## Background
We sell and rent film equipment to small studios that shoot products, food and packaging. Their crews need to repeat a camera move exactly, take after take, and many work alone. We want a motorised camera motion control arm that stands on the video tripods they already own.

## Goals
- Carry a 2 kg camera and lens at 0.8 m, and hold it there for as long as the shot needs.
- Place the camera anywhere within reach and point it any way, with the horizon level or rolled. Pan through at least 320°.
- Pan at 75°/s or faster; turn the camera itself at 150°/s or faster.
- Return to a taught point within ±0.2 mm.
- Be taught by leading the camera by hand, and show when it is live.
- Hold the camera still if the power fails.
- Not drop a camera whose clamp has been loosened.

## Constraints
- Fits a 100 mm video bowl, is fixed by hand without tools, and doesn't turn there in its hardest move.
- Mass up to 13 kg without camera, so that one person can lift it on.
- No part of the arm higher than 1.25 m above the bowl's rim, for rooms with low ceilings.
- No cable hanging along the arm, where it can snag or enter the shot.
- Power and commands come from our control box: 48 V, 480 W and CAN, on an M23 plug.
- The camera is held by a 1/4-20 screw to ISO 1222, on a plate with a 38 mm, 45° dovetail. Behind the camera clamp lies a face to ISO 9409-1-31.5-4-M5, for other heads.
- Used indoors, at 5 to 35 °C.
- 400 a year, at a factory cost of no more than 6,500 euros.

## Design

**What full reach asks**

Any position and any direction means six axes. I choose pan, three parallel pitch axes, then roll and camera pan, each square to the one before. From the shoulder axis to the camera's axis I take 380 + 312 + 116 = 808 mm.

The payload alone asks 2 × 9.81 × 0.808 = 15.9 N m of the shoulder. My estimate of the link masses brings that to about 46 N m; the elbow sees about 20. A camera tipped outward, with its centre 50 mm beyond the plate and 50 mm forward, adds some 2 N m to each. It is also the worst case for the tilt axis, at about 6 N m. The arm must hold these loads without a time limit, so I set them against rated torque, not peak.

The height limit leaves no room for a column. The pan and shoulder axes cross 245 mm above the bowl. The tilt axis can then rise to 245 + 380 + 312 = 937 mm, and the clamp reaches 187 mm beyond it.

Upper arm and forearm lie side by side. In one plane they would meet early; offset, the elbow folds 150° each way.

**Six joints from one layout**

±0.2 mm at 808 mm is 0.25 mrad. A planetary reducer with 3 arcminutes of play would move the camera 0.7 mm, so I use strain wave gears, all 100:1. Belts from motors in the base would keep the arm light, but they stretch, and they would have to pass three pitch joints.

| Joint | Motor × 100 × 70 % | Gear rating | Rated | Needed |
|---|---|---|---|---|
| Pan, shoulder | 52.5 N m | 52 N m | 52 N m | 48 N m |
| Elbow | 35 N m | 24 N m | 24 N m | 22 N m |
| Wrist, three | 7 N m | 7.8 N m | 7 N m | 6 N m |

Pan works against inertia only; the 48 N m is the shoulder's. At 90°/s the large motors turn at 1,500 rpm, and at 180°/s the wrist's turn at 3,000.

The cost limit decides against six tailored joints. Three sizes share one layout, and the first three joints also share rotor bearings, brake and encoder board. Each joint is a module that is tested before it enters a link. The large one is 104 mm long from output face to drive board.

One crossed roller bearing carries each output, because it takes thrust and tilting in a width of 8 or 10 mm. A shim at each of its rings is chosen after measuring, to give a nip of 0.04 mm. One encoder ring sits on the motor shaft and one on the output, so gear wind-up is measured and no homing move is needed.

Spring-applied brakes close when power is lost. Through the gear they hold 0.8 × 100 = 80 N m in the arm and 14 N m in the wrist.

**Links that must not twist**

With the camera rolled sideways it hangs about 0.28 m from the forearm's centreline, which twists the forearm by 2 × 9.81 × 0.28 = 5.5 N m. I want one side open for harness and boards, but an open channel with a 4 mm wall has only 107 × 4³ / 3 ≈ 2,300 mm⁴ in torsion and would wind up more than 1°. A 3 mm web cast under the cover closes the section: 4 × 1,830² / 49 ≈ 270,000 mm⁴, before its windows are counted. The upper arm gets the same web. The covers carry nothing.

At 400 a year the base and the five hollow links are sand cast in A356 on cores, then machined and painted. Cost settles this too: a billet for the upper arm would be 75 × 92 × 467 mm, or 8.7 kg, for a part well under 2.6 kg. Die casting tools for six large parts would not pay back. On the forearm and the wrist elbow, the boss that holds the next wrist joint is also milled outside, to Ø65, which leaves an even 2.35 mm round its Ø60.3 recess.

The four covers are PC-ABS mouldings, with screw wells drafted along the pull. Module housings, caps and shields are turned from 6061. Hubs and output flanges are 7075, because dowels carry the torque through them. Rotor shafts are hardened 42CrMo4, ground on their seats.

**Wires through the middle**

A hardened tube runs through every joint, with a clear bore of 13, 10 or 6 mm. A power pair and a CAN pair pass from drive to drive. They are tied at the drive board and gripped by a rubber insert in the output flange, so the twist is spread along the tube, at most 180° each way. A slip ring would allow endless turning, which nobody asks for, and adds wearing contacts.

The supply enters through a gland on a flat at the back of the foot, to a fused board in the base. A 5 A fuse on the elbow's drive protects the thinner wrist pair.

**Holding on to a tripod**

The hardest pan move puts 107 N m into the bowl. A metal ball that bears evenly in the bowl, with friction near 0.2, acts at about 62 mm once its wedging is counted, and at 3.7 kN holds 3,700 × 0.2 × 0.062 = 46 N m. So the ball only centres, and a plate seats on the rim with a rubber facing of 59 mm mean radius: 3,700 × 0.6 × 0.059 = 131 N m.

The pull must come from a hand. About 4 N m on an M10 thread gives 3.7 kN if the handle turns on a needle thrust bearing; plain friction under its nose would ask about as much again. Three nested disc springs keep the pull as the rubber settles.

**The camera end**

A collar on the last joint ends in the ISO face and carries the button that frees the arm for leading by hand. A light ring in the wrist's top shows that the arm is live. The clamp's jaw is drawn by an M4 screw. Half a turn back opens it 0.35 mm, while the dovetail overlaps each lip by 3.2 mm, so the plate slides but can't fall. On plain pins the jaw would open those 3.2 mm after some four and a half turns, and the plate could tip out. So it slides on two shoulder screws, whose heads stop it at 1 mm; they take a smaller key than the lock. Sprung pins beyond both ends stop the slide until a finger presses one flush.

**Order of building and service**

Motor and gear are built separately. Flexspline and circular spline are meshed in view, and the gear is lowered over the wave generator while the rotor is turned by its tail. Brake, encoder rings and boards follow. The arm then grows from the base: module, output flange, harness, next link, radial screws, and a rubber ring over them. Covers, light and clamp come last. For service the encoder rings pull off; the brake then comes out behind and the gear in front.

**Check against the brief**

- 2 kg at 0.8 m: the reach is met, at 808 mm. The long hold is to be tested: by estimated masses the shoulder needs 48 of its 52 N m and the elbow 22 of its 24, which leaves little for heavier castings or a hot motor.
- Any place and direction: met well inside the reach, missed at its edges. At full stretch the camera's pan axis must stay square to the arm, and the wrist's centre can't come within 118 mm of the arm's own pan axis. A longer arm would overload the shoulder and a smaller offset needs new links, so I ask the buyer: does any shot need free pointing at these edges? Pan: met, 360°.
- Speed: met by rating, 90 and 180°/s.
- ±0.2 mm: to be tested, and not shown for an arm that warms up. Over 12 K its aluminium grows by 808 × 21.5 × 10⁻⁶ × 12 = 0.21 mm, so a warm-up time or a correction in the controller must be worked out before release.
- Leading by hand: button fitted, feel to be tested. Live light: met.
- Power failure: the hold is met, 80 N m against 48, and 14 against 6. How far the camera dips before the brakes close has still to be worked out from their closing time, and tested.
- Loosened clamp: met by overlap and pins. The jaw's stop at 1 mm of opening keeps 3.2 − 1 = 2.2 mm of overlap even with the lock screw out, less 0.3 mm for the jaw's tilt on its guides.
- 100 mm bowl: met. Fixed by hand: no tool is needed, but whether every hand gives 4 N m on a smooth handle of at most Ø35 is to be tested; if not, the handle must get wings or a larger grip. No turning: 131 against 107 N m, to be tested, since it rests on rubber friction.
- Standing on the crews' own tripods: missed as yet. The arm can tip them, and the weight and limits named below still have to be worked out.
- Mass: met at an estimated 11.6 kg. Height: met, about 1.12 m.
- No cable along the arm: met.
- 48 V, CAN and M23: met. 480 W: all joints at rated torque and speed give 267 W, or 381 W through the gears, before copper losses, brakes and boards; to be tested. Full peaks on all axes at once are not available.
- Dovetail, camera screw and ISO face: met.
- 5 to 35 °C: to be tested.
- Cost: not costed. Shared modules and sand castings serve it, but the sum against 6,500 euros must be made before release.

Some weak spots remain. At full reach the arm tips the tripod with up to about 48 N m, so the tripod needs ballast. Hard moves add to that. A weight to hang under the tripod must come with the arm, and the controller must limit acceleration and speed to what it holds, but leave the 75 and 150°/s asked for. All three are to be worked out for the narrowest stance and for a stop by the brakes in mid-move, which only a lower speed softens, and tested, and cost a second load to carry. The bowl no longer levels the arm; the legs must. Joint limits are only in the controller, with no hard stops. An overrun could twist the harness past its 180°, so stops or a second, independent limit must be added. The camera lock needs a hex key, and the safety pins admit plates up to 46 mm long.

**Open points**

The model that follows doesn't have these yet:

- Tripod weight, and limits of acceleration and speed: hold up release.
- Hard stops or a second limit on the joints: hold up release.
- A warm-up time or a correction for the arm's growth: holds up release.
- The sum of the factory cost: holds up release.

Pointing at the edges waits for the buyer's answer and holds up release until then, since a yes changes the links.

design.py (build123d, millimetres) builds the pieces and their assembly, and ends with product, the parts list, where each made piece names the folder of its shop programs. Its other words: bodies: what moves as one, the first standing still; joins: how the copies of a body hold; joints: a tree, each at 0 in the pose drawn; stops: copies that meet at the end of a range; couples: gears, screws, belts and cables; springs: their two ends; cables: drawn only; order: each copy with the way it comes from, and how far; show: about six seconds of the product at work; stands: false if it is held, hung or bolted down; mounted: what a wall, door or bench holds; yearly: how many are made in a year; spec: the ratings, loads, sizes and flows of such a product; drives: what moves each axis; tools: tool points with their payload; unit: two parts of one bought reducer or screw. Part 1 of 4:

FILE: design.py
"""Six-axis camera motion control arm on a 100 mm video bowl: 2 kg at 0.8 m."""

import functools
import math
from types import SimpleNamespace as Sizes

from build123d import *


# ---------------------------------------------------------------- axes and pose
TRIPOD_HEIGHT = 900  # top of the bowl above the floor
J1_SEAM, J2_HEIGHT = 150, 245  # above the bowl
UPPER_ARM_LENGTH, FOREARM_LENGTH = 380, 312
J2_SEAM, J3_SEAM, J4_SEAM = 59, 47, 56  # beside the J1 axis
ELBOW_LEG = 62  # both legs of the wrist elbow
J5_SEAM, J6_SEAM = 54, 42  # from where J5 and J6 cross
POSE = dict(J1=-13, J2=-47, J3=74, J4=39, J5=0, J6=8)
LIMIT = dict(J1=180, J2=120, J3=150, J4=180, J5=180, J6=180)  # each way from the upright arm
RATIO = 100  # of all six reducers
TICK_W, TICK_LENGTH, TICK_DEPTH = 1.5, 6, 0.3  # zero marks on both sides of each seam: a gauge blade lies in both when the arm is upright
TICK_ANGLE = dict(J1=270, J2=90, J3=270, J4=90, J5=270, J6=90)  # round each joint

# ---------------------------------------------------------------- fasteners and fits
PITCH = {2: 0.4, 2.5: 0.45, 3: 0.5, 4: 0.7, 5: 0.8, 6: 1, 6.35: 1.27, 8: 1, 10: 1.5, 16: 1.5}  # M8 and M16 fine; 6.35 is 1/4-20
CLEARANCE = {2: 2.4, 2.5: 2.9, 3: 3.4, 4: 4.5, 5: 5.5, 6: 6.6}
CAP_HEAD = {2: 3.8, 2.5: 4.5, 3: 5.5, 4: 7, 5: 8.5, 6: 10, 6.35: 9.5}  # ISO 4762; 6.35: ASME B18.3
KEY_SIZE = {2: 1.5, 2.5: 2, 3: 2.5, 4: 3, 5: 4, 6: 5, 6.35: 4.76}
SUNK_HEAD = 2.24  # ISO 10642 head, in diameters
SINK = 0.2  # a countersunk head lies so far under the face
SLIDE, PRESS, BOND = 0.04, 0.02, 0.05  # off the shaft, onto the shaft, glue line
LEAD_IN, EDGE = 0.5, 0.3  # chamfers
CENTRING = 0.01  # play of the pilots that centre a gear set (H6/js5, turned to a gauge and tapped home); they keep flexspline and cam within 0.02 of the spline's axis
NIP, SHIM_T, SHIM_PLAY = 0.04, 0.2, 0.2  # each crossed roller ring is measured in its seat, and its shim (0.1 to 0.35, by 0.025) chosen to give this nip.
# Screws are of grade 12.9, and they and the stud go in with threadlocker.

# ---------------------------------------------------------------- joint modules
# z runs along the joint toward its output, from 0 at the seam.
SEAM_GAP = 0.5
BEARING_BACK, CAP_BACK, BACKING_BACK, RECESS = -3, -7, -10, -13.5  # RECESS: where the housing's flange seats in its link
HUB_BACK, SEAT_DEPTH, SKIRT_PLAY = -5, 24, 0.07
WASHER_HEIGHT, WASHER_PRESS, TUBE_WALL, LINER_WALL, BUSH_WALL = 1, 0.3, 0.5, 0.5, 0.4
TUBE_PLAY, TUBE_PRESS, BRAKE_RECESS = 0.01, 0.03, 2  # the wire tube in its tail bearing and in the hub; the brake in the end shield
RING_PLAY = 0.025  # the motor's encoder ring slides on with a removable retaining compound, so that no press bears on the rotor's bearings
HUB_DOWELS, HUB_DOWEL_SEAT = (0, 3, 5), 3.5  # over these of the flexspline's screws, so that the flange fits one way only
ENCODER_BOARD_T, DRIVE_BOARD_T, BOARD_GAP = 1, 1.6, 3  # BOARD_GAP: the stacking height of the Hirose DF12 3.0 pair
POST_ANGLES, BRAKE_ANGLES, SHIELD_ANGLES = (60, 180, 300), (0, 120, 240), (30, 150, 270)
MOTOR_EXIT_ANGLE, MOTOR_LEAD_ANGLE, OUTLET_ANGLE, BRAKE_LEAD_ANGLE, LIGHT_LEAD_ANGLE = 12, 120, 240, 274, 300
NEUTRAL_LAY = OUTLET_ANGLE - 90  # of the wires in the output flange: as under the drive board's tie, so that they are untwisted at mid-range
LEAD_BEND = 3.6  # the motor leads' bend radius, in diameters
LEAD_WAY_R, LEAD_WAY_ANGLES, LEAD_WAY_W, LEAD_WAY_DEPTH = 27.5, (90, 126), 10, 3  # in an arm joint's end shield, where the leads turn into their plug
PLUG_HEIGHT, BRAKE_PLUG_HEIGHT = 3.2, 6  # of the harness above the drive board, and of the mated PicoBlade under it
EDGE_FLANGE, EDGE_ROUND, EDGE_PRESS = 1.2, 2.5, 0.1  # the bush in the drive board
TIE_W, TIE_T, TIE_HEAD, TIE_SLOT = 2.5, 1, (4.7, 3.6, 4.5), (3.5, 2)
SIGNAL_D, WIRE_D = 2, 1.2  # the CAN pair, and a single wire
BUTTON_WIRES = ((WIRE_D, 0.7), (WIRE_D, -0.7))  # diameter and offset
CAPACITOR_INSET, CAPACITOR_ROOM = 3.7, 8  # the drive's bulk capacitor hangs through the encoder board's rim, on +x


def joint_size(**given):
    """The sizes of one module, and the levels that follow from them."""
    s = Sizes(**given)
    s.recess_d = s.mount_pcd + CAP_HEAD[s.mount_m] + 0.5
    s.flange_d = s.recess_d - 0.2
    s.race_d = round(s.cross_pitch + 4.5)  # inside of what clamps the outer ring
    s.shoulder_d = round(s.cross_pitch - 4.5)  # outside of what clamps the inner ring
    s.cap_d = s.cross_od + 5
    s.bearing_front = BEARING_BACK + s.cross_w
    s.hub_front, s.cap_front, s.output_face = s.bearing_front + 1.5, s.bearing_front + 2, s.bearing_front + 7
    s.dowel_r = s.skirt_d / 2 - s.dowel_d
    s.screw_level = SEAM_GAP + s.band_w / 2
    s.spline_front = s.spline_back + s.spline_w
    s.seal_front = s.spline_back - 0.7
    s.ball_front = s.seal_front - s.seal_w - 0.8
    s.stack_front = s.ball_front - s.ball_w - 1
    s.stack_back = s.stack_front - s.stack
    s.coil_end = (s.motor_length - s.stack) / 2
    s.rear_ball_front = s.stack_back - 1.5
    s.shield_front = s.stack_back - s.end_room
    s.shield_back = s.shield_front - 6.5
    s.brake_face = s.shield_back + BRAKE_RECESS
    s.brake_back = s.brake_face - s.brake_w
    s.tail_back = s.brake_back - 2  # of the bearing on the wire tube's tail
    s.shaft_tail = s.tail_back + s.tail_w + 0.5
    s.ring_seat_front = s.shaft_tail + s.tail_w
    s.ring_face = s.brake_back - 4.5
    s.encoder_front = s.ring_face - 1.5
    s.drive_front = s.encoder_front - ENCODER_BOARD_T - BOARD_GAP
    s.drive_back = s.drive_front - DRIVE_BOARD_T
    s.post_length = s.shield_back - s.encoder_front
    s.tube_back, s.tube_front = s.ring_face + 0.5, s.hub_front - NIP - 1
    s.tube_od, s.tube_id = s.tube_d - TUBE_PLAY, s.tube_d - 2 * TUBE_WALL
    s.tie_r = s.drive_bore / 2 + 4  # the harness leaves its socket, passes under a tie and bends over the edge bush
    s.bend_r = s.tie_r - TIE_W / 2
    return s


# J1 to J3 share rotor bearings, brake and encoder board; J3's wire tube is thinner, to pass its gear's boss. The wrist's three joints are alike.
# The splines' rims, pilots and screws, and the flexsplines' bosses and screws, are those of cup sets of size 20, 17 and 14.
ARM_CORE = dict(
    core="Arm", m=3, mount_m=3, band_w=9, dowel_d=3, dowel_length=8, radial_screws=8, mount_screws=8, cross_w=10, roller=3.8, seat_edge=LEAD_IN,
    spline_back=-32.5, clamp_t=2, hub_m=4, hub_length=12, pin_pcd=24, pin_d=4,
    spline_m=3, stack=10, air_gap=0.6, slots=18, poles=20, end_room=6,
    ball="6804", ball_d=20, ball_od=32, ball_w=7, ball_land=23.8, boss_od=36, lip_d=25.5, washer_id=26.4, washer_t=0.4,
    seal_od=28, seal_w=4, end_d=19, flats=18, tail_w=4,
    brake_d=47, brake_w=12, brake_pcd=41, brake_hub_d=25, brake_length=14, output_ring_d=29, motor_ring_d=41,
    board_d=60, board_bore=16, drive_bore=19, post_pcd=53, lead_r=27, lead_hole=5, lead_d=1.8, socket_r=27, motor_plug_height=15, motor_plug_pitch=3.5,
    in_d=4, in_r=24, out_r=22, brake_torque=0.8, core_grams=dict(brake=90, disc=12, seal=1.5, washer=0.7))
LARGE = joint_size(
    **ARM_CORE, name="Large", drive="Arm", link_d=92, housing_d=75, case_d=75, shield_d=71, mount_pcd=81, skirt_d=83, out_d=4, drive_d=63,
    cross_d=40, cross_od=65, cross_pitch=52, hub_pcd=33, hub_screws=8,
    gear=20, gear_pitch=50.8, spline_d=70, spline_w=7.5, pilot_d=54, pilot_w=3, spline_pcd=62, spline_length=16, spline_screws=16, gear_torque=52,
    boss_d=32, boss_t=4, spigot_d=17.5, cup_pcd=24, cup_m=4, cup_length=12,
    tube_d=15, tube_seal_od=21, shaft_bore=16, insert_d=16.7, bow=3.5, tail="6702", tail_od=21, tail_land=16.8, ring_seat_d=17.5,
    motor_d=70, motor_length=20, stator_bore=51, rotor_bore=40, rim=2, motor_torque=0.75, rated=52, peak=107, speed=90,
    grams=dict(spline=130, cup=56, cam=84, stack=89, windings=103, rotor=72, outer=93, inner=67, motor_ring=16, output_ring=6, tail=3.4))
MEDIUM = joint_size(
    **ARM_CORE, name="Medium", drive="Medium", link_d=82, housing_d=65, case_d=65, shield_d=61, mount_pcd=71, skirt_d=73, out_d=2.4, drive_d=60,
    cross_d=30, cross_od=55, cross_pitch=42.1, hub_pcd=24, hub_screws=6,
    gear=17, gear_pitch=43.2, spline_d=60, spline_w=6.5, pilot_d=48, pilot_w=2.5, spline_pcd=54, spline_length=12, spline_screws=12, gear_torque=24,
    boss_d=27.2, boss_t=3, spigot_d=13.6, cup_pcd=19, cup_m=3, cup_length=10,
    tube_d=12, tube_seal_od=18, shaft_bore=14, insert_d=13.6, bow=2.8, tail="6701", tail_od=18, tail_land=13.8, ring_seat_d=16,
    motor_d=60, motor_length=19, stator_bore=43, rotor_bore=33, rim=1.8, motor_torque=0.5, rated=24, peak=54, speed=90,
    grams=dict(spline=75, cup=30, cam=45, stack=68, windings=70, rotor=54, outer=71, inner=49, motor_ring=18, output_ring=7, tail=3))
SMALL = joint_size(
    name="Small", core="Wrist", drive="Wrist", link_d=64, housing_d=52, case_d=48, shield_d=43, mount_pcd=56, skirt_d=57, out_d=2.4, drive_d=46,
    m=2.5, mount_m=2, band_w=7, dowel_d=2.5, dowel_length=8, radial_screws=6, mount_screws=8, seat_edge=EDGE,
    cross_d=25, cross_od=41, cross_w=8, cross_pitch=32.7, roller=3, hub_pcd=20, hub_screws=6, hub_m=2.5, hub_length=10, pin_pcd=17, pin_d=3,
    gear=14, gear_pitch=35.6, spline_d=50, spline_w=6, pilot_d=38, pilot_w=2, spline_pcd=44, spline_back=-28, spline_m=3, spline_length=12, spline_screws=6, gear_torque=7.8,
    boss_d=23, boss_t=3, spigot_d=11, cup_pcd=17, cup_m=3, cup_length=10, clamp_t=1.2,
    motor_d=40, stack=8, motor_length=15.2, stator_bore=25.5, air_gap=0.4, rotor_bore=17, rim=1.5, slots=12, poles=14, end_room=4.5,
    ball="6801", ball_d=12, ball_od=21, ball_w=5, ball_land=14.9, boss_od=24, lip_d=16, washer_id=17, washer_t=0.25,
    seal_od=18, seal_w=3, tube_seal_od=12, shaft_bore=8.6, end_d=11, flats=10.2, tube_d=8, insert_d=9.35, bow=1.2,
    tail="MR128", tail_od=12, tail_w=3.5, tail_land=9.1, ring_seat_d=10,
    brake_d=32, brake_w=10, brake_pcd=27.5, brake_hub_d=15, brake_length=12, output_ring_d=21, motor_ring_d=31,
    board_d=46, board_bore=9, drive_bore=11, post_pcd=38, lead_r=18.3, lead_hole=3.5, lead_d=1.1, socket_r=19.5, motor_plug_height=8, motor_plug_pitch=2.5,
    in_d=2.4, in_r=17, out_r=13,
    motor_torque=0.1, rated=7, peak=15, speed=180, brake_torque=0.14,  # the motor sets these ratings, at the gear's 70 %
    grams=dict(spline=45, cup=18, cam=27, stack=30, windings=30, rotor=16, outer=29, inner=21, motor_ring=7, output_ring=3, tail=1),
    core_grams=dict(brake=36, disc=4, seal=0.6, washer=0.3))
MOUNT_LENGTH, CAP_LENGTH, CASE_LENGTH, SHIELD_LENGTH, BOARD_SCREW_LENGTH, LIGHT_SCREW_LENGTH = 16, 8, 10, 6, 10, 4  # screws
RADIAL_LENGTH = {92: 8, 82: 8, 64: 6, 66: 8}  # screws under the seam ring of each link diameter
BAND_T, BAND_WALL = 1, 1.5  # depth of a seam ring's groove, and the ring's wall
DOWEL_SEAT = 5  # how deep a dowel is pressed in
MOUNT_DOWEL_LENGTH, MOUNT_DOWEL_SEAT = 12, 6  # it clocks housing and backing ring in their link

# ---------------------------------------------------------------- links
# A limb is a tube bent in the XZ plane, with its cover toward +x. Its rows are the corners of its outline:
# inner x, inner z, outer x, outer z, half the width, and how full the outer half is (2: an ellipse).
CAST_WALL, COVER_WALL = 4, 2.5
FLUTE_DEPTH = 1.3
# Under its cover a web closes each long link into a box. Its windows are z and diameter: for the harness, the core and the module.
WEB_T, CLIP_BOSS_D, CLIP_BOSS_DEPTH = 3, 10, 7
CLIP_W, CLIP_T, CLIP_BEND, CLIP_HOLE_D, CLIP_REACH, CLIP_TAIL = 10, 1.2, 1, 4.4, 8, 5  # the harness's P-clips on the web
FLAT_W, FLAT_DEPTH = 6, 0.4  # a flat beside each of the forearm's seams
NOSE_D, NOSE_LENGTH = 65, 15  # the boss round the recess for J4 or J5 is milled outside too, flush with the stretched seam ring
SHOULDER = Sizes(
    rows=[(-46, -94.5, 46, -94.5, 46, 2), (-46, -86, 46, -84, 46, 2), (-46, -62, 46, -38, 46, 2.3), (-46, -46, 46, 46, 46, 2.8),
          (-56, -46, -38, 46, 46, 2.3), (-J2_SEAM, -46, -J2_SEAM, 46, 46, 2)],
    joints=("J1", "J2"), windows=(), clips=(), flats=False,
    driven=LARGE, mouth=Plane((0, 0, J1_SEAM - J2_HEIGHT), x_dir=(1, 0, 0), z_dir=(0, 0, 1)),
    carries=LARGE, seat=Plane((-J2_SEAM, 0, 0), x_dir=(0, 0, -1), z_dir=(-1, 0, 0)), pad=0,
    split=18, foot=-48, screws=[(26, 29), (38, -23)], m=2.5, boss_depth=7.5, flutes=(-26, -13, 0, 13, 26), flute_w=13)
UPPER_ARM = Sizes(
    rows=[(J2_SEAM + SEAM_GAP, 46, J2_SEAM + SEAM_GAP, -46, 46, 2), (67, 46, 88, -46, 46, 2), (80, 46, 153, -46, 46, 3.4),
          (80, 70, 153, 20, 44, 3.4), (78, 200, 151, 190, 41, 3.4), (75, 321, 150, 363, 38, 3.4), (75, 339, 150, 421, 41, 3.4),
          (60, 339, 92, 421, 41, 2), (J3_SEAM, 339, J3_SEAM, 421, 41, 2)],
    joints=("J2", "J3"), windows=((0, 40), (190, 20), (UPPER_ARM_LENGTH, 65)), clips=(55, 280), clip_d=6, flats=False,
    driven=LARGE, mouth=Plane((J2_SEAM, 0, 0), x_dir=(0, 0, -1), z_dir=(1, 0, 0)),
    carries=MEDIUM, seat=Plane((J3_SEAM, 0, UPPER_ARM_LENGTH), x_dir=(0, 0, -1), z_dir=(-1, 0, 0)), pad=6,
    split=122, foot=None, screws=[(40, 0), (37, 125), (34.5, 258), (36.5, 380)], m=2.5, boss_depth=11, flutes=(-41, -27, 27, 41), flute_w=14)
FOREARM = Sizes(
    rows=[(SEAM_GAP - J3_SEAM, 41, SEAM_GAP - J3_SEAM, -41, 41, 2), (-42, 41, -37, -41, 41, 2), (-37, 41, -22, -45, 41, 2), (-30, 44, 32, -48, 42, 3),
          (-30, 97, 32, 22, 38, 3), (-30, 156, 31, 156, 36, 3), (-30, 227, 31, 290, 33, 3), (-30, 279, 31, 347, 36, 3),
          (-39, 280, -12, 346, 34, 2), (-48, 280, -38, 344, 32, 2), (-J4_SEAM, 280, -J4_SEAM, 344, 32, 2)],
    joints=("J3", "J4"), windows=((0, 36), (156, 18), (FOREARM_LENGTH, 51)), clips=(50, 215), clip_d=4, flats=True,
    driven=MEDIUM, mouth=Plane((-J3_SEAM, 0, 0), x_dir=(0, 0, -1), z_dir=(1, 0, 0)),
    carries=SMALL, seat=Plane((-J4_SEAM, 0, FOREARM_LENGTH), x_dir=(0, 0, -1), z_dir=(-1, 0, 0)), pad=6,
    split=7, foot=None, screws=[(36, 0), (31.5, 97), (29, 234), (21.5, 330)], m=2.5, boss_depth=11, flutes=(-41, -27, 27, 41), flute_w=14)
WRIST_ELBOW = Sizes(  # its cap is like the shoulder's
    rows=[(-32, SEAM_GAP - ELBOW_LEG, 32, SEAM_GAP - ELBOW_LEG, 32, 2), (-32, -46, 32, -22, 32, 2), (-32, -32, 32, 32, 32, 2.4),
          (-46, -32, -22, 32, 32, 2), (-ELBOW_LEG, -32, -ELBOW_LEG, 32, 32, 2)],
    joints=("J4", "J5"), windows=(), clips=(), flats=False,
    driven=SMALL, mouth=Plane((0, 0, -ELBOW_LEG), x_dir=(1, 0, 0), z_dir=(0, 0, 1)),
    carries=SMALL, seat=Plane((-ELBOW_LEG, 0, 0), x_dir=(0, 0, -1), z_dir=(-1, 0, 0)), pad=0,
    split=8, foot=-33, screws=[(19, 20), (26.5, -13)], m=2, boss_depth=8, flutes=(), flute_w=14)
FOOT_RADIUS, FOOT_SLOPE = 12, 10  # corner and draft of a cap's lower edge
COVER_FLOOR, COVER_SCREW_LENGTH = 2.5, 8

WRIST = Sizes(
    d=66, top=54, edge=3, blend=8, joints=("J5", "J6"), flutes=(-27, 0, 27), flute_level=10, flute_length=56, flute_ball_d=20,
    driven=SMALL, mouth=Plane((-J5_SEAM, 0, 0), x_dir=(0, 1, 0), z_dir=(1, 0, 0)),
    carries=SMALL, seat=Plane((0, 0, -J6_SEAM), x_dir=(-1, 0, 0), z_dir=(0, 0, -1)))
LIGHT_RING_D, LIGHT_RING_ID, LIGHT_RING_T = 56, 44, 3
LIGHT_BOARD_D, LIGHT_BOARD_T, LIGHT_SCREW_R, LIGHT_LEDGE, LIGHT_OPENING = 53, 1, 19, 45, 50  # J6's sockets are reached through the opening
LIGHT_SCREW_ANGLES, LIGHT_LUG_W, LIGHT_LUG_T = (0, 120, 240), 7, 4
LIGHT_BOARD_BORE, LIGHT_LEAD_R, LIGHT_PLUG_HEIGHT, BUTTON_SOCKET_ANGLE = 28, 10.5, 1.6, 180  # both leads come up through the light board
O_RING_BORE, O_RING_CORD, O_RING_SQUEEZE, O_RING_GROOVE, O_RING_DEPTH = 54, 1, 0.12, 1.3, 1.6  # in the light ring's rim

# ---------------------------------------------------------------- base and tripod fitting; z = 0 on the bowl's rim
FOOT_D, RIM_TOP = 138, 37
FLARE = ((51, 85, 120), (46, J1_SEAM, 430))  # radius, height, and the arc that leads there
BASE_ROOM = ((61, 35), (51, 58), (45.5, 85), (42, 112), (41.5, J1_SEAM - SEAT_DEPTH))
BOLT_PCD, BOLT_ANGLES, POCKET_D, POCKET_FLOOR = 118, (45, 135, 225, 315), 13, 26
POCKET_STEP, COUNTERBORE_D = 43, 11  # a pocket narrows where it leaves the flare, so that its lip is no knife edge
GLAND_HEIGHT, GLAND_SEAT, GLAND_WALL, GLAND_BOSS_W = 23, 67.5, 10, 32  # the gland stands on a flat across the rim, free for a spanner
INLET_TURN = -12  # gland and base board lie on one line, so far round from the base's x
ADAPTER_D, ADAPTER_T = 141, 7
PILOT_D, PILOT_TOP, PILOT_PLAY = 130, 11, 0.2
BOWL_D, BALL_TOP_D, BALL_DEPTH, BALL_FLOOR = 100, 95, 30, -14  # 100 mm video bowl: the ball only centres, and the plate seats on the rim.
FACING_D, FACING_T = 136, 1
STUD_LENGTH, HANDLE_THREAD = 100, 25  # M10
CUP_D, CUP_FOOT_D, CUP_HOLE_D, CUP_TOP, CUP_FOOT, HANDLE_BOTTOM = 56, 28, 10.5, -70, -91, -208
# In the cup's foot the handle's nose turns on a thrust bearing, under nested disc springs (DIN 2093 A 20)
HANDLE_TOP, HANDLE_NOSE_D, CUP_FLOOR, THRUST_ROOM_D = -87, 20, -74, 24.2
THRUST_BORE, THRUST_D, THRUST_LAYERS = 10.1, 24, (1, 2, 2.75)  # AS, AXK and LS 1024
DISC_SPRINGS, DISC_D, DISC_BORE, DISC_T, DISC_CONE = 3, 20, 10.2, 1.1, 0.18  # DISC_CONE: as drawn tight; free it is 0.45
SNAP_RING_ID, SNAP_GROOVE_D, SNAP_RING_T, SNAP_RING_LEVEL = 21.7, 25.2, 1.2, -89.3
DISC_LEVEL = HANDLE_TOP + sum(THRUST_LAYERS)
THRUST_FLOOR = DISC_LEVEL + DISC_SPRINGS * DISC_T + DISC_CONE
CUP_POCKETS, CUP_POCKET_D, CUP_POCKET_R, CUP_POCKET_FLOOR = 10, 6, 17, -87  # they leave ribs round the cup's foot
HANDLE_NECK_D, HANDLE_END_D = 22, 35
HANDLE_HOLLOW = (22, 40)  # diameter and depth
BASE_BOARD_SIZE, BASE_BOARD_HOLES, BASE_BOARD_T, BASE_POST = (92, 42), (84, 34), 1.6, 6
BASE_SOCKET_X, BASE_TIE_X, LOOP_R = 19, 27.5, 44  # the lead to J1 lies in one turn, so that the adapter can be set down beside the base

# ---------------------------------------------------------------- collar and camera clamp
COLLAR_LENGTH, TOOL_FACE, TOOL_FACE_D = 36, 40.5, 60  # from the J6 seam
COLLAR_ROOM_D, COLLAR_FLOOR = 46, 31
BUTTON_LEVEL, BUTTON_ANGLE, BUTTON_LENGTH = 25, 235, 13
TOOL_PCD, TOOL_PILOT_D, TOOL_DOWEL_D, TOOL_ANGLES = 31.5, 20, 5, (45, 135, 225, 315)  # holes and recess of ISO 9409-1-31.5-4-M5
CLAMP_D, CLAMP_T, SLOT_FLOOR = 62, 12, 7.5  # z runs down from the tool face; the jaw lies toward +x
DOVETAIL_W, DOVETAIL_LAND, DOVETAIL_DEPTH = 38, 0.8, 4  # 38 mm Arca dovetail, 45 degrees
JAW_GAP, JAW_END, JAW_W, JAW_TOP, JAW_CHAMFER = 1, 39, 50, 0.3, 1
HEEL_GAP, HEEL_END, LOCK_DEPTH = 0.4, 1.5, 15  # the jaw rocks onto its heel, so that its guide screws aren't bent
GUIDE_D, GUIDE_LENGTH, GUIDE_M, GUIDE_THREAD, GUIDE_HEAD_D, GUIDE_HEAD_T = 4, 16, 3, 5, 7, 3  # shoulder screws
JAW_TRAVEL = 1  # from a clamped plate until the guide screws' heads stop the jaw
SPRING_D, SPRING_WIRE, SPRING_POCKET_D = 5.6, 0.5, 6
GUIDE_SPAN, LOCK_LEVEL, SPRING_ROOM, LOCK_SEAT, LOCK_NOTCH_W, HEAD_WAY_D = 34, 4, 7, 34, 8, 12
NOTCH_D, NOTCH_DEPTH = 3, 1.5  # in the clamp's rim, on the dowel's side
PIN_Y = 25.5  # a safety pin stands beyond each end of the plate
PIN_D, PIN_TAIL_D, PIN_HEAD_D, PIN_HEAD_T, PIN_SEAT, PIN_PROUD, PIN_TRAVEL, PIN_PLAY = 5, 3, 7, 1, 6.3, 2, 2.2, 0.1
PIN_SPRING_D, PIN_SPRING_WIRE, PIN_SPRING_ROOM = 4, 0.3, PIN_SEAT - PIN_HEAD_T
PLATE_LENGTH, PLATE_BOTTOM, PLATE_OFFSET, CHANNEL_W, CHANNEL_DEPTH = 40, 26, 10, 22, 5.5
PAD_T, PAD_MARGIN = 1, 0.5  # rubber on the plate's lips
CAMERA_FACE = PLATE_BOTTOM + PAD_T
CAMERA_SCREW_X, CAMERA_SCREW_LENGTH, CAMERA_SCREW_PROUD, CAMERA_SCREW_ROOM = 8, 15.9, 4.5, 10.5  # 1/4-20 x 5/8, proud as ISO 1222 asks
KEEPER_BORE, KEEPER_D, KEEPER_T = 6.3, 12, 0.8  # the washer that keeps this screw in the plate
CAMERA_SCREW_SEAT = CAMERA_FACE + CAMERA_SCREW_PROUD - CAMERA_SCREW_LENGTH

# ---------------------------------------------------------------- cables
MAIN_CABLE_D, TERMINAL_X = 8, 42
MAIN_CABLE_WAY = [((-111, -10, 893), (0, -2, -10)), ((-92, -90, 640), (0, -2, -10)), ((-110, -165, 335), (-1, -3, -10)), ((-165, -245, 90), (-4, -5, -10)),
                  ((-240, -385, 4), (-3, -10, 0)), ((-275, -550, 4), (0, -10, 0))]  # points and headings, down to the floor
PLUG_D, PLUG_LENGTH, PLUG_END, PLUG_HEADING = 26, 70, (-220, -750), (3, -10, 0)  # for the control box
# The harness in each link: x, z and its slope in degrees. Between the output flange and the second place it turns to lie flat.
HARNESS_WAYS = {"shoulder": [(5.3, -66, 50), (19, -58, 11), (34.3, -38, 90)], "upper arm": [(90, 0, 0), (106, 0, 0), (126.2, 20, 90)],
                "forearm": [(-20, 0, 0), (-8, 0, 0), (10.2, 18, 90)], "wrist elbow": [(2.6, -42, 54), (9.4, -37, 18), (18.3, -24, 90)],
                "wrist": [(-31.6, 4.3, 45), (-27.3, 15, 90), (-27.3, 29, 90)]}


# ================================================================ sketches and holes
def polar(r, angle, z=0):
    return Vector(r * math.cos(math.radians(angle)), r * math.sin(math.radians(angle)), z)


def spaced(count, start=0):
    """Angles of an even ring; start is counted in steps."""
    return [(k + start) * 360 / count for k in range(count)]


def corners(profile):
    """A turned profile as (r, z, arc). Its points are (r, z), (r, z, chamfer) or (r, z, 0, radius of the arc that leads there)."""
    out = []
    for before, point, after in zip(profile[-1:] + profile[:-1], profile, profile[1:] + profile[:1]):
        r, z, size, arc = (*point, 0, 0)[:4]
        if not size:
            out.append((r, z, arc))
            continue
        for other in (before, after):
            length = math.dist(other[:2], (r, z))
            out.append((r + (other[0] - r) * size / length, z + (other[1] - z) * size / length, 0))
    return out


def half_section(profile):
    """The sketch of a profile in the XZ plane, to revolve about Z."""
    points = corners(profile)
    with BuildSketch(Plane.XZ) as sketch:
        with BuildLine():
            for (r0, z0, _), (r, z, arc) in zip(points[-1:] + points[:-1], points):
                RadiusArc((r0, z0), (r, z), arc) if arc else Line((r0, z0), (r, z))
        make_face()
    return sketch.sketch


def ring(inner_d, outer_d, back, front, edge=0):
    """The profile of a plain ring."""
    return [(inner_d / 2, back, edge), (outer_d / 2, back, edge), (outer_d / 2, front, edge), (inner_d / 2, front, edge)]


def revolved(profile, plane=Plane.XY):
    """A turned shape about a plane's normal, to add or to cut."""
    return plane.location * Solid.revolve(half_section(profile).face(), 360, Axis.Z)


def hole(kind, at, along, d, depth, through=False, sink=0):
    """One hole. kind: "drill", "tap" or "ream"; depth: of the full size; sink: a countersink's diameter."""
    core = {"drill": d, "tap": d - PITCH.get(d, 0), "ream": d - 0.2}[kind]
    spare = {"drill": 0, "tap": 1.5 * PITCH.get(d, 0) + 0.2, "ream": 0.6}[kind]
    return Sizes(kind=kind, at=Vector(at), along=Vector(along), d=d, depth=depth, through=through, sink=sink,
                 core=round(core * 20 + 0.01) / 20, drilled=depth + (0 if through else spare))


def hole_ring(kind, pcd, angles, z, way, d, depth, **more):
    """Holes along the axis, from the face at z."""
    return [hole(kind, polar(pcd / 2, a, z), (0, 0, way), d, depth, **more) for a in angles]


def radial_holes(kind, outer_d, angles, z, d, depth, **more):
    """Holes toward the axis, from the round face."""
    return [hole(kind, polar(outer_d / 2, a, z), polar(-1, a), d, depth, **more) for a in angles]


def in_plane(plane, holes):
    """Holes of a joint's frame, in the frame of its link."""
    return [Sizes(**{**vars(h), "at": plane.from_local_coords(h.at), "along": plane.from_local_coords(h.along) - plane.origin}) for h in holes]


def drills(holes):
    """What the holes take away; a blind one ends in the drill's point."""
    tools = []
    for h in holes:
        mouth = [(h.sink / 2, -0.5), (h.sink / 2, 0), (h.d / 2, (h.sink - h.d) / 2)] if h.sink else [(h.d / 2, -0.5)]
        if h.through:
            end = [(h.d / 2, h.depth + 0.3), (0, h.depth + 0.3)]
        else:
            step = [(h.core / 2, h.depth), (h.core / 2, h.drilled)] if h.drilled > h.depth else []
            end = [(h.d / 2, h.depth), *step, (0, h.drilled + 0.3 * h.core)]
        tools.append(revolved([(0, -0.5), *mouth, *end], Plane(h.at, z_dir=h.along)))
    return tools


def countersink(m):
    return round(SUNK_HEAD * m + 2 * SINK, 2)


# ================================================================ joint modules: made pieces
def cap_angles(s):
    """Of the two screws that hold the cap on the backing ring, until the module is screwed into its link."""
    return spaced(s.mount_screws, 0.5)[:: s.mount_screws // 2]


def case_angles(s):
    """Of the two that hold both on the housing."""
    return [angle + 90 for angle in cap_angles(s)]


def dowel_angle(s):
    return spaced(s.mount_screws, 0.5)[1]


def housing_profile(s):
    """The motor lies behind the wall; the bore in front of it goes over the circular spline."""
    body, case, stator, shield, ball = (s.housing_d - SLIDE) / 2, (s.case_d - SLIDE) / 2, (s.motor_d + BOND) / 2, s.shield_d / 2, (s.ball_od - PRESS / 2) / 2
    ball_back, seal_back = s.ball_front - s.ball_w, s.seal_front - s.seal_w
    waist = [(body, s.spline_back - 6), (case, s.spline_back - 6 - body + case)] * (case < body)  # the wrist's motor is slimmer than its gear
    return [(s.spline_d / 2, BACKING_BACK, LEAD_IN), (s.flange_d / 2, BACKING_BACK, EDGE), (s.flange_d / 2, RECESS, LEAD_IN), (body, RECESS), *waist,
            (case, s.shield_back, LEAD_IN), (shield, s.shield_back, EDGE), (shield, s.shield_front), (stator, s.shield_front, 0.2), (stator, s.stack_front),
            ((s.motor_d - s.rim) / 2, s.stack_front), ((s.motor_d - s.rim) / 2, ball_back), (ball, ball_back, EDGE), (ball, s.ball_front),
            (s.lip_d / 2, s.ball_front), (s.lip_d / 2, seal_back), (s.seal_od / 2, seal_back), (s.seal_od / 2, s.seal_front, EDGE), (s.spline_d / 2, s.seal_front)]


def head_room(s):
    """In front of the wall, for the heads of the circular spline's screws: inner and outer diameter, floor and mouth."""
    return s.spline_d - 18, s.spline_d - 0.1, s.spline_back - s.spline_m - 0.6, s.seal_front


def coil_room(s):
    """Round the bearing's boss, for the stator's front windings: inner and outer diameter, mouth and floor."""
    return s.boss_od, s.motor_d - s.rim, s.ball_front - s.ball_w, s.stack_front + s.coil_end + 1


def mount_holes(s, front, back):
    """Through a flange, for the link's screws and dowel."""
    return [*hole_ring("drill", s.mount_pcd, spaced(s.mount_screws), front, -1, CLEARANCE[s.mount_m], front - back, through=True),
            *hole_ring("drill", s.mount_pcd, [dowel_angle(s)], front, -1, s.mount_m + 0.1, front - back, through=True)]


def housing_holes(s):
    flange = BACKING_BACK - RECESS
    return [*mount_holes(s, BACKING_BACK, RECESS),
            *hole_ring("drill", s.mount_pcd, cap_angles(s), BACKING_BACK, -1, CLEARANCE[2], flange, through=True),
            *hole_ring("tap", s.mount_pcd, case_angles(s), BACKING_BACK, -1, 2, flange, through=True),
            *radial_holes("drill", s.case_d, SHIELD_ANGLES, shield_level(s), CLEARANCE[2], (s.case_d - s.shield_d) / 2, through=True, sink=countersink(2))]


def shield_level(s):
    return (s.shield_front + s.shield_back) / 2


def make_housing(s):
    with BuildPart() as housing:
        revolve(half_section(housing_profile(s)), Axis.Z)
        for room in (coil_room(s), head_room(s)):
            revolve(half_section(ring(*room)), Axis.Z, mode=Mode.SUBTRACT)
        add(drills(housing_holes(s)), mode=Mode.SUBTRACT)
    return housing.part


def bearing_cap_profile(s):
    return [(s.race_d / 2, s.cap_front, EDGE), (s.cap_d / 2, s.cap_front, LEAD_IN), (s.cap_d / 2, BEARING_BACK), (s.flange_d / 2, BEARING_BACK, EDGE),
            (s.flange_d / 2, CAP_BACK + NIP, EDGE), (s.cross_od / 2, CAP_BACK + NIP, LEAD_IN), (s.cross_od / 2, s.bearing_front), (s.race_d / 2, s.bearing_front)]


def bearing_cap_holes(s):
    flange = BEARING_BACK - CAP_BACK - NIP
    return [*hole_ring("drill", s.mount_pcd, spaced(s.mount_screws), CAP_BACK + NIP, 1, CLEARANCE[s.mount_m], flange, through=True),
            *hole_ring("drill", s.mount_pcd, cap_angles(s) + case_angles(s), CAP_BACK + NIP, 1, CLEARANCE[2], flange, through=True)]


def make_bearing_cap(s):
    """Holds the outer ring of the crossed roller bearing."""
    with BuildPart() as cap:
        revolve(half_section(bearing_cap_profile(s)), Axis.Z)
        add(drills(bearing_cap_holes(s)), mode=Mode.SUBTRACT)
    return cap.part


def backing_ring_profile(s):
    """Its spigot is tight in the cap, and is turned in one chucking with its bore, which takes the circular spline's pilot."""
    bore, spigot, sleeve, front = s.pilot_d / 2, (s.cross_od + PRESS) / 2, s.spline_d / 2 - 0.15, BEARING_BACK - SHIM_T
    return [(bore, front, 0.1), (spigot, front, EDGE), (spigot, CAP_BACK), (s.flange_d / 2, CAP_BACK, EDGE), (s.flange_d / 2, BACKING_BACK, EDGE),
            (sleeve, BACKING_BACK), (sleeve, s.spline_front, EDGE), (bore, s.spline_front, EDGE)]


def backing_ring_holes(s):
    flange = CAP_BACK - BACKING_BACK
    return [*mount_holes(s, CAP_BACK, BACKING_BACK),
            *hole_ring("tap", s.mount_pcd, cap_angles(s), CAP_BACK, -1, 2, flange, through=True),
            *hole_ring("drill", s.mount_pcd, case_angles(s), CAP_BACK, -1, CLEARANCE[2], flange, through=True),
            *hole_ring("tap", s.spline_pcd, spaced(s.spline_screws, 0.5), s.spline_front, 1, s.spline_m, s.spline_length - s.spline_w + 0.8)]


def make_backing_ring(s):
    """The gear's case: it backs the outer ring and carries the circular spline. Its flange lies under the link's screws, between cap and housing."""
    with BuildPart() as backing:
        revolve(half_section(backing_ring_profile(s)), Axis.Z)
        add(drills(backing_ring_holes(s)), mode=Mode.SUBTRACT)
    return backing.part


def outer_shim(s):
    """Behind the crossed roller bearing's outer ring: inner and outer diameter."""
    return s.race_d, s.cross_od - SHIM_PLAY


def inner_shim(s):
    """In front of its inner ring."""
    return s.cross_d + SHIM_PLAY, s.shoulder_d + 1


def make_shim(inner_d, outer_d):
    with BuildPart() as shim:
        with BuildSketch():
            Circle(outer_d / 2)
            Circle(inner_d / 2, mode=Mode.SUBTRACT)
        extrude(amount=SHIM_T)
    return shim.part


def hub_profile(s):
    """The wire tube is pressed in from behind, up to a lip."""
    bore, journal, spigot, end = (s.tube_od - TUBE_PRESS) / 2, (s.cross_d + PRESS / 2) / 2, (s.spigot_d - CENTRING) / 2, HUB_BACK - 2.5
    pilot, lip = (s.cross_d - SLIDE) / 2, s.tube_id / 2
    return [(bore, s.tube_front), (lip, s.tube_front), (lip, s.hub_front - NIP, EDGE), (pilot, s.hub_front - NIP, LEAD_IN),
            (pilot, s.bearing_front - 0.5), (journal, s.bearing_front - 1), (journal, BEARING_BACK), (s.shoulder_d / 2, BEARING_BACK, 0.2),
            (s.shoulder_d / 2, HUB_BACK, EDGE), (spigot, HUB_BACK), (spigot, end, EDGE), (bore, end, EDGE)]


def hub_dowel_angles(s):
    return [spaced(s.hub_screws, 0.5)[k] for k in HUB_DOWELS]


def hub_holes(s):
    flange, cup = s.output_face - s.hub_front, s.boss_t + s.clamp_t
    return [*hole_ring("tap", s.hub_pcd, spaced(s.hub_screws), s.hub_front - NIP, -1, s.hub_m, s.hub_length - flange + 1.2),
            *hole_ring("tap", s.cup_pcd, spaced(s.hub_screws, 0.5), HUB_BACK, 1, s.cup_m, s.cup_length - cup + 1.2),
            *hole_ring("ream", s.pin_pcd, hub_dowel_angles(s), s.hub_front - NIP, -1, s.pin_d - PRESS, HUB_DOWEL_SEAT)]


def make_hub(s):
    """Runs in the crossed roller bearing, between flexspline and output flange."""
    with BuildPart() as hub:
        revolve(half_section(hub_profile(s)), Axis.Z)
        add(drills(hub_holes(s)), mode=Mode.SUBTRACT)
    return hub.part


def flange_bore(s):
    return s.tube_d + 0.5


def output_flange_profile(s):
    bore, skirt, inside, shoulder = flange_bore(s) / 2, (s.skirt_d - SKIRT_PLAY) / 2, s.cap_d / 2 + 0.5, s.bearing_front + SHIM_T
    return [(bore, s.output_face, EDGE), (skirt, s.output_face, 0.8), (skirt, SEAM_GAP, EDGE), (inside, SEAM_GAP, EDGE), (inside, shoulder),
            (s.cross_d / 2, shoulder, EDGE), (s.cross_d / 2, s.hub_front), (bore, s.hub_front, EDGE)]


def lip_room(s):
    """In the output flange, over the cap's lip: inner and outer diameter, mouth and floor."""
    return s.shoulder_d, s.cap_d + 1, s.bearing_front + SHIM_T, s.cap_front + 0.5


def output_flange_holes(s):
    skirt = (s.skirt_d - s.cap_d - 1) / 2
    return [*hole_ring("drill", s.hub_pcd, spaced(s.hub_screws), s.output_face, -1, CLEARANCE[s.hub_m], s.output_face - s.hub_front, through=True),
            *hole_ring("ream", s.pin_pcd, hub_dowel_angles(s), s.output_face, -1, s.pin_d + PRESS, s.output_face - s.hub_front, through=True),
            *hole_ring("ream", 2 * s.dowel_r, [0], s.output_face, -1, s.dowel_d - PRESS, DOWEL_SEAT),
            *radial_holes("tap", s.skirt_d, spaced(s.radial_screws, 0.5), s.screw_level, s.m, skirt, through=True)]


def make_output_flange(s):
    """The next link slides over its skirt, up to its face."""
    with BuildPart() as flange:
        revolve(half_section(output_flange_profile(s)), Axis.Z)
        revolve(half_section(ring(*lip_room(s))), Axis.Z, mode=Mode.SUBTRACT)
        add(drills(output_flange_holes(s)), mode=Mode.SUBTRACT)
    return flange.part


def clamp_ring_bore(s):
    return s.tube_d + 0.6


def clamp_ring_holes(s):
    return hole_ring("drill", s.cup_pcd, spaced(s.hub_screws, 0.5), HUB_BACK - s.boss_t, -1, CLEARANCE[s.cup_m], s.clamp_t, through=True)


def make_clamp_ring(s):
    """Spreads the screws' load over the flexspline's boss."""
    with BuildPart() as clamp:
        with BuildSketch(Plane.XY.offset(HUB_BACK - s.boss_t)):
            Circle(s.boss_d / 2)
            Circle(clamp_ring_bore(s) / 2, mode=Mode.SUBTRACT)
        extrude(amount=-s.clamp_t)
        add(drills(clamp_ring_holes(s)), mode=Mode.SUBTRACT)
    return clamp.part


def wire_tube_profile(s, stock=0):
    """stock: what is left on it for grinding."""
    bore, outer, lead_in = s.tube_id / 2, s.tube_od / 2 + stock, TUBE_WALL / 2 + stock
    return [(bore, s.tube_back), (outer, s.tube_back, lead_in), (outer, s.tube_front, lead_in), (bore, s.tube_front)]


def make_wire_tube(s):
    """Hardened and ground. It turns with the output, is the inner seal's track, and carries the output's encoder ring beside its tail bearing."""
    with BuildPart() as tube:
        revolve(half_section(wire_tube_profile(s)), Axis.Z)
    return tube.part


def rotor_shaft_profile(s, stock=0):
    """stock: what is left on the seats for grinding."""
    bore, end, ball = s.shaft_bore / 2, (s.end_d - SLIDE) / 2 + stock, (s.ball_d + PRESS / 2) / 2 + stock
    cam, land, seat, collar = (s.end_d + PRESS) / 2 + stock, s.ball_land / 2 - 0.2, (s.rotor_bore - BOND) / 2, s.rotor_bore / 2 + 1
    nose, tail, ball_back = s.spline_front - 0.5, (s.ring_seat_d - RING_PLAY) / 2 + stock, s.ball_front - s.ball_w
    return [(bore, nose, 0.2), (cam, nose, EDGE), (cam, s.spline_back + 0.3), (ball, s.spline_back + 0.3, 0.2), (ball, ball_back), (land, ball_back),
            (land, s.stack_front), (seat, s.stack_front, EDGE), (seat, s.stack_back), (collar, s.stack_back), (collar, s.stack_back - 1),
            (land, s.stack_back - 1), (land, s.rear_ball_front), (ball, s.rear_ball_front), (ball, s.brake_face - 1, 0.2), (end, s.brake_face - 1),
            (end, s.ring_seat_front, 0.2), (tail, s.ring_seat_front), (tail, s.shaft_tail, EDGE), (bore, s.shaft_tail, 0.2)]


def shaft_flats(s):
    """Where each pair of flats begins, and how far it runs: they drive the wave generator and the brake disc."""
    return (s.spline_back + 0.3, s.spline_w - 0.8), (s.brake_face - 1, s.ring_seat_front - s.brake_face + 1)


def flats_sketch(s, level, across):
    """What two flats take off the shaft's end."""
    with BuildSketch(Plane.XY.offset(level)) as flats:
        Circle(s.end_d / 2 + 0.3)
        Rectangle(across, 2 * s.end_d, mode=Mode.SUBTRACT)
    return flats.sketch


def make_rotor_shaft(s):
    """From the front: wave generator, seal, bearing, magnet rotor, bearing, brake disc, encoder ring."""
    with BuildPart() as shaft:
        revolve(half_section(rotor_shaft_profile(s)), Axis.Z)
        for level, length in shaft_flats(s):
            extrude(flats_sketch(s, level, s.flats - SLIDE), amount=length, mode=Mode.SUBTRACT)
    return shaft.part


def end_shield_profile(s):
    rim, bore, nose = (s.shield_d - CENTRING) / 2, (s.ball_od + CENTRING) / 2, s.rear_ball_front - 0.5
    floor, pilot = s.rear_ball_front - s.ball_w - WASHER_HEIGHT, s.brake_d / 2 + SLIDE
    return [(bore, nose, EDGE), (s.boss_od / 2, nose, EDGE), (s.boss_od / 2, s.shield_front), (rim, s.shield_front, 0.2), (rim, s.shield_back, EDGE),
            (pilot, s.shield_back, 0.2), (pilot, s.brake_face), (s.lip_d / 2, s.brake_face, EDGE), (s.lip_d / 2, floor), (bore, floor)]


def end_shield_holes(s):
    plate, wall = s.shield_front - s.shield_back, (s.case_d - s.shield_d) / 2
    return [*hole_ring("tap", s.post_pcd, POST_ANGLES, s.shield_back, 1, 2, plate, through=True),
            *hole_ring("tap", s.brake_pcd, BRAKE_ANGLES, s.brake_face, 1, 2, plate - BRAKE_RECESS, through=True),
            *radial_holes("tap", s.shield_d, SHIELD_ANGLES, shield_level(s), 2, SHIELD_LENGTH - wall + 0.8)]


def make_end_shield(s):
    """Carries the rear bearing, the brake and the boards. The motor's leads, with their plug on, are laid into the notch in its rim."""
    with BuildPart() as shield:
        revolve(half_section(end_shield_profile(s)), Axis.Z)
        with BuildSketch(Plane.XY.offset(s.shield_back)):
            with PolarLocations(s.shield_d / 2, 1, MOTOR_EXIT_ANGLE):
                SlotCenterToCenter(s.shield_d - 2 * s.lead_r, s.lead_hole)
        extrude(amount=s.shield_front - s.shield_back, mode=Mode.SUBTRACT)
        if s.core == "Arm":
            with BuildSketch(Plane.XY.offset(s.shield_back)):
                SlotArc(Edge.make_circle(LEAD_WAY_R, Plane.XY, *LEAD_WAY_ANGLES), LEAD_WAY_W)
            extrude(amount=LEAD_WAY_DEPTH, mode=Mode.SUBTRACT)
        add(drills(end_shield_holes(s)), mode=Mode.SUBTRACT)
    return shield.part


def make_seam_ring(s, link_d):
    """Rubber band over the radial screws. Drawn at its free size; stretched into its groove it stands 0.5 proud"""
    with BuildPart() as band:
        revolve(half_section(ring(link_d - 2 * BAND_WALL, link_d, SEAM_GAP, SEAM_GAP + s.band_w)), Axis.Z)
    return band.part


def pairs(power_d):
    """The power pair and the CAN pair, side by side: diameter and offset."""
    return (power_d, SIGNAL_D / 2), (SIGNAL_D, -power_d / 2)


def tie_width(power_d):
    return power_d + SIGNAL_D + 0.2


def tie_level(power_d):
    """Of the harness above a board, where it is tied."""
    return EDGE_FLANGE + 0.25 + power_d / 2


def tie_slots(power_d, r, angle):
    """In a board, on both sides of the harness."""
    with BuildSketch() as slots:
        with PolarLocations(r, 1, angle):
            with GridLocations(0, tie_width(power_d) + 1.4, 1, 2):
                RectangleRounded(*TIE_SLOT, 0.5)
    return slots.sketch


def make_drive_board(s):
    """It lies upside down in its module."""
    with BuildPart() as board:
        with BuildSketch():
            Circle(s.drive_d / 2)
            Circle(s.drive_bore / 2, mode=Mode.SUBTRACT)
            with Locations([polar(s.post_pcd / 2, a) for a in POST_ANGLES]):
                Circle(1.1, mode=Mode.SUBTRACT)
            add(tie_slots(s.out_d, s.tie_r, -OUTLET_ANGLE), mode=Mode.SUBTRACT)
        extrude(amount=DRIVE_BOARD_T)
    return board.part

def edge_bush_profile(s):
    seat, bore, flange, top = (s.drive_bore + EDGE_PRESS) / 2, s.drive_bore / 2 - 1.5, s.drive_bore / 2 + 2, s.drive_back - EDGE_FLANGE
    return [(bore, s.drive_front + 0.4, EDGE), (seat, s.drive_front + 0.4, EDGE), (seat, s.drive_back), (flange, s.drive_back), (flange, top, EDGE),
            (bore + EDGE_ROUND, top), (bore, top + EDGE_ROUND, 0, EDGE_ROUND)]


def make_edge_bush(s):
    """The harness bends over it, clear of the drive board's edge, and holds it down."""
    with BuildPart() as bush:
        revolve(half_section(edge_bush_profile(s)), Axis.Z)
    return bush.part


def plug_notches(s):
    """In the encoder board, for the motor's and the brake's plug: angle and width."""
    return (MOTOR_LEAD_ANGLE, round(0.26 * s.board_d)), (BRAKE_LEAD_ANGLE, 6.5)


def make_encoder_board(s):
    with BuildPart() as board:
        with BuildSketch():
            Circle(s.board_d / 2)
            Circle(s.board_bore / 2, mode=Mode.SUBTRACT)
            with Locations([polar(s.post_pcd / 2, a) for a in POST_ANGLES]):
                Circle(1.1, mode=Mode.SUBTRACT)
            for angle, width in plug_notches(s):
                with PolarLocations(s.board_d / 2, 1, angle):
                    RectangleRounded(s.board_d - 2 * s.socket_r + 7, width, 1, mode=Mode.SUBTRACT)
            with Locations((s.board_d / 2, 0)):
                SlotCenterToCenter(2 * CAPACITOR_INSET, CAPACITOR_ROOM, mode=Mode.SUBTRACT)
        extrude(amount=ENCODER_BOARD_T)
    return board.part


# ================================================================ joint modules: bought pieces
def make_cross_outer_ring(s):
    track, groove, middle = s.cross_pitch / 2 + 0.25, s.roller * 0.707, BEARING_BACK + s.cross_w / 2
    with BuildPart() as outer:
        revolve(half_section([(track, BEARING_BACK), (s.cross_od / 2, BEARING_BACK, LEAD_IN), (s.cross_od / 2, s.bearing_front, LEAD_IN), (track, s.bearing_front),
                              (track, middle + groove), (track + groove, middle), (track, middle - groove)]), Axis.Z)
    return outer.part


def make_cross_inner_ring(s):
    pitch, groove, middle = s.cross_pitch / 2, s.roller * 0.707, BEARING_BACK + s.cross_w / 2
    with BuildPart() as inner:
        revolve(half_section([(s.cross_d / 2, BEARING_BACK, LEAD_IN), (pitch - 0.25, BEARING_BACK), (pitch - 0.25, middle - groove), (pitch, middle - groove), (pitch + groove, middle),
                              (pitch, middle + groove), (pitch - 0.25, middle + groove), (pitch - 0.25, s.bearing_front), (s.cross_d / 2, s.bearing_front, LEAD_IN)]), Axis.Z)
    return inner.part


def make_circular_spline(s):
    teeth, rim, pilot, nose = 0.501 * s.gear_pitch, (s.spline_d - CENTRING) / 2, (s.pilot_d - CENTRING) / 2, s.spline_front + s.pilot_w
    with BuildPart() as spline:
        revolve(half_section([(teeth, s.spline_back, EDGE), (rim, s.spline_back, LEAD_IN), (rim, s.spline_front, EDGE), (pilot, s.spline_front), (pilot, nose, EDGE), (teeth, nose, EDGE)]), Axis.Z)
        add(drills(hole_ring("drill", s.spline_pcd, spaced(s.spline_screws, 0.5), s.spline_front, -1, CLEARANCE[s.spline_m], s.spline_w, through=True)), mode=Mode.SUBTRACT)
    return spline.part


def make_flexspline(s):
    r, t, boss, floor = 0.4965 * s.gear_pitch, 0.012 * s.gear_pitch, s.boss_d / 2, HUB_BACK - 1
    with BuildPart() as cup:
        revolve(half_section([(s.spigot_d / 2, HUB_BACK, EDGE), (boss, HUB_BACK), (boss, floor), (r - t / 2, floor, 2.5 * t), (r - t / 2, s.spline_front + t), (r, s.spline_front),
                              (r, s.spline_back + 0.2), (r - 1.5 * t, s.spline_back + 0.2), (r - 1.5 * t, floor - t, 2 * t), (boss, floor - t),
                              (boss, HUB_BACK - s.boss_t), (s.spigot_d / 2, HUB_BACK - s.boss_t)]), Axis.Z)
        add(drills(hole_ring("drill", s.cup_pcd, spaced(s.hub_screws, 0.5), HUB_BACK, -1, CLEARANCE[s.cup_m], s.boss_t, through=True)), mode=Mode.SUBTRACT)
    return cup.part


def make_wave_generator(s):
    """Hollow cam with its thin bearing; the nose holds the tube's seal."""
    r, balls, gap, back, front = 0.475 * s.gear_pitch, 0.41 * s.gear_pitch, 0.028 * s.gear_pitch, s.spline_back + 0.3, s.spline_front - 0.3
    nose, seal = s.spline_front + 3.5, s.tube_seal_od / 2
    with BuildPart() as cam:
        revolve(half_section([(s.end_d / 2, back, EDGE), (r, back), (r, front, EDGE), (balls + gap, front), (balls + gap, front - 2), (balls - gap, front - 2), (balls - gap, front),
                              (seal + 2, front), (seal + 2, nose, EDGE), (seal, nose, EDGE), (seal, nose - 3), (seal - 1.5, nose - 3), (seal - 1.5, front), (s.end_d / 2, front)]), Axis.Z)
        extrude(flats_sketch(s, back + EDGE, s.flats), amount=s.spline_w - 1.5)
    return cam.part


def lip_seal(shaft_d, outer_d, width):
    """Stands on z = 0, with its lip drawn a tenth into the shaft."""
    lip, outer = shaft_d / 2 - 0.1, outer_d / 2
    with BuildPart() as seal:
        revolve(half_section([(lip + 0.5, 0), (outer, 0, EDGE), (outer, width), (outer - 0.6, width), (outer - 0.6, 1), (lip + 1, 1),
                              (lip + 0.7, width - 0.5), (lip, width - 0.5), (lip, width - 1)]), Axis.Z)
    return seal.part


def make_shaft_seal(s):
    return lip_seal(s.ball_d, s.seal_od, s.seal_w)


def make_tube_seal(s):
    return lip_seal(s.tube_d, s.tube_seal_od, 3)


def inner_ring(bore_d, land_d, width):
    with BuildPart() as inner:
        revolve(half_section([(bore_d / 2, 0, 0.2), (land_d / 2, 0), (land_d / 2, width), (bore_d / 2, width, 0.2)]), Axis.Z)
    return inner.part


def outer_ring(land_d, outer_d, width):
    """With its balls and shields."""
    with BuildPart() as outer:
        revolve(half_section([(land_d / 2 + 0.1, 0), (outer_d / 2, 0, EDGE), (outer_d / 2, width, EDGE), (land_d / 2 + 0.1, width)]), Axis.Z)
    return outer.part


def make_ball_inner_ring(s):
    return inner_ring(s.ball_d, s.ball_land, s.ball_w)


def make_ball_outer_ring(s):
    return outer_ring(s.ball_land, s.ball_od, s.ball_w)


def make_tail_inner_ring(s):
    return inner_ring(s.tube_d, s.tail_land, s.tail_w)


def make_tail_outer_ring(s):
    return outer_ring(s.tail_land, s.tail_od, s.tail_w)


def make_wave_washer(s):
    """Three waves; it is drawn into the bearing and the end shield, which it presses apart."""
    wave = (WASHER_HEIGHT + WASHER_PRESS - s.washer_t) / 2
    rims = [Edge.make_spline([polar(d / 2, a, wave * (1 + math.cos(math.radians(3 * a))) - WASHER_PRESS / 2) for a in spaced(36)], periodic=True) for d in (s.washer_id, s.ball_od - 0.4)]
    with BuildPart() as washer:
        extrude(Face.make_surface_from_curves(*rims), amount=s.washer_t, dir=(0, 0, 1))
    return washer.part


def make_stator_stack(s):
    with BuildPart() as stack:
        revolve(half_section([(s.stator_bore / 2, s.stack_back), (s.motor_d / 2, s.stack_back), (s.motor_d / 2, s.stack_front, 0.2), (s.stator_bore / 2, s.stack_front)]), Axis.Z)
        with BuildSketch(Plane.XY.offset(s.stack_back)):
            with PolarLocations(s.stator_bore / 2, s.slots):
                Rectangle(2.4, 1.2)  # slot mouths
        extrude(amount=s.stack, mode=Mode.SUBTRACT)
    return stack.part


def make_stator_windings(s):
    """The coils' ends, on both sides of the stack."""
    with BuildPart() as windings:
        for back in (s.stack_front, s.stack_back - s.coil_end):
            revolve(half_section(ring(s.stator_bore + 2.6, s.motor_d - 2 * s.rim, back, back + s.coil_end, 0.8)), Axis.Z)
    return windings.part


def make_tube_liner(s):
    """Keeps the harness off the wire tube's edges."""
    with BuildPart() as liner:
        revolve(half_section(ring(s.tube_id - 2 * LINER_WALL, s.tube_id - BOND, s.encoder_front - ENCODER_BOARD_T - 0.5, s.hub_front - NIP)), Axis.Z)
    return liner.part


def make_lead_bush(s):
    """Slit, to go round the motor's leads; it keeps them off the end shield."""
    with BuildPart() as bush:
        revolve(half_section(ring(s.lead_hole - 2 * BUSH_WALL, s.lead_hole - BOND, s.shield_back - 0.5, s.shield_front + 0.5)), Axis.Z)
        with BuildSketch(Plane.XY.offset(s.shield_back - 0.5)):
            Rectangle(s.lead_hole, 0.2, align=(Align.MIN, Align.CENTER))
        extrude(amount=s.shield_front - s.shield_back + 1, mode=Mode.SUBTRACT)
    return bush.part


def make_magnet_rotor(s):
    outer = s.stator_bore / 2 - s.air_gap
    with BuildPart() as rotor:
        revolve(half_section([(s.rotor_bore / 2, s.stack_back, EDGE), (outer, s.stack_back), (outer, s.stack_front), (s.rotor_bore / 2, s.stack_front)]), Axis.Z)
        with BuildSketch(Plane.XY.offset(s.stack_back)):
            with PolarLocations(outer, s.poles):
                Rectangle(outer - s.rotor_bore / 2, 0.5)  # between the magnets
        extrude(amount=s.stack, mode=Mode.SUBTRACT)
    return rotor.part


def make_brake_body(s):
    """Friction plate, sprung armature and coil, closed."""
    bore, room, face = s.brake_hub_d / 2 + 0.5, s.brake_pcd / 2 - 2, s.brake_face
    with BuildPart() as body:
        revolve(half_section([(bore, face), (s.brake_d / 2, face, EDGE), (s.brake_d / 2, s.brake_back, EDGE), (bore, s.brake_back),
                              (bore, face - 3.5), (room, face - 3.5), (room, face - 1.5), (bore, face - 1.5)]), Axis.Z)
        add(drills(hole_ring("drill", s.brake_pcd, BRAKE_ANGLES, face, -1, 2.2, s.brake_w, through=True)), mode=Mode.SUBTRACT)
        with BuildSketch(Plane.XY.offset(s.brake_back)):
            with PolarLocations(s.brake_pcd / 2 + 2, len(BRAKE_ANGLES)):
                SlotCenterToCenter(4, 4.2)  # room for the screws' heads
        extrude(amount=2, mode=Mode.SUBTRACT)
    return body.part


def make_brake_disc(s):
    """It floats on the shaft's flats, in front of the motor's encoder ring."""
    bore, hub, rim, face, back = s.end_d / 2, s.brake_hub_d / 2, s.brake_pcd / 2 - 2.5, s.brake_face, s.ring_seat_front + 0.1
    with BuildPart() as disc:
        revolve(half_section([(bore, face - 1, EDGE), (hub, face - 1), (hub, face - 1.55), (rim, face - 1.55), (rim, face - 3.45), (hub, face - 3.45),
                              (hub, back), (bore, back)]), Axis.Z)
        extrude(flats_sketch(s, back, s.flats), amount=face - 1 - EDGE - back)
    return disc.part
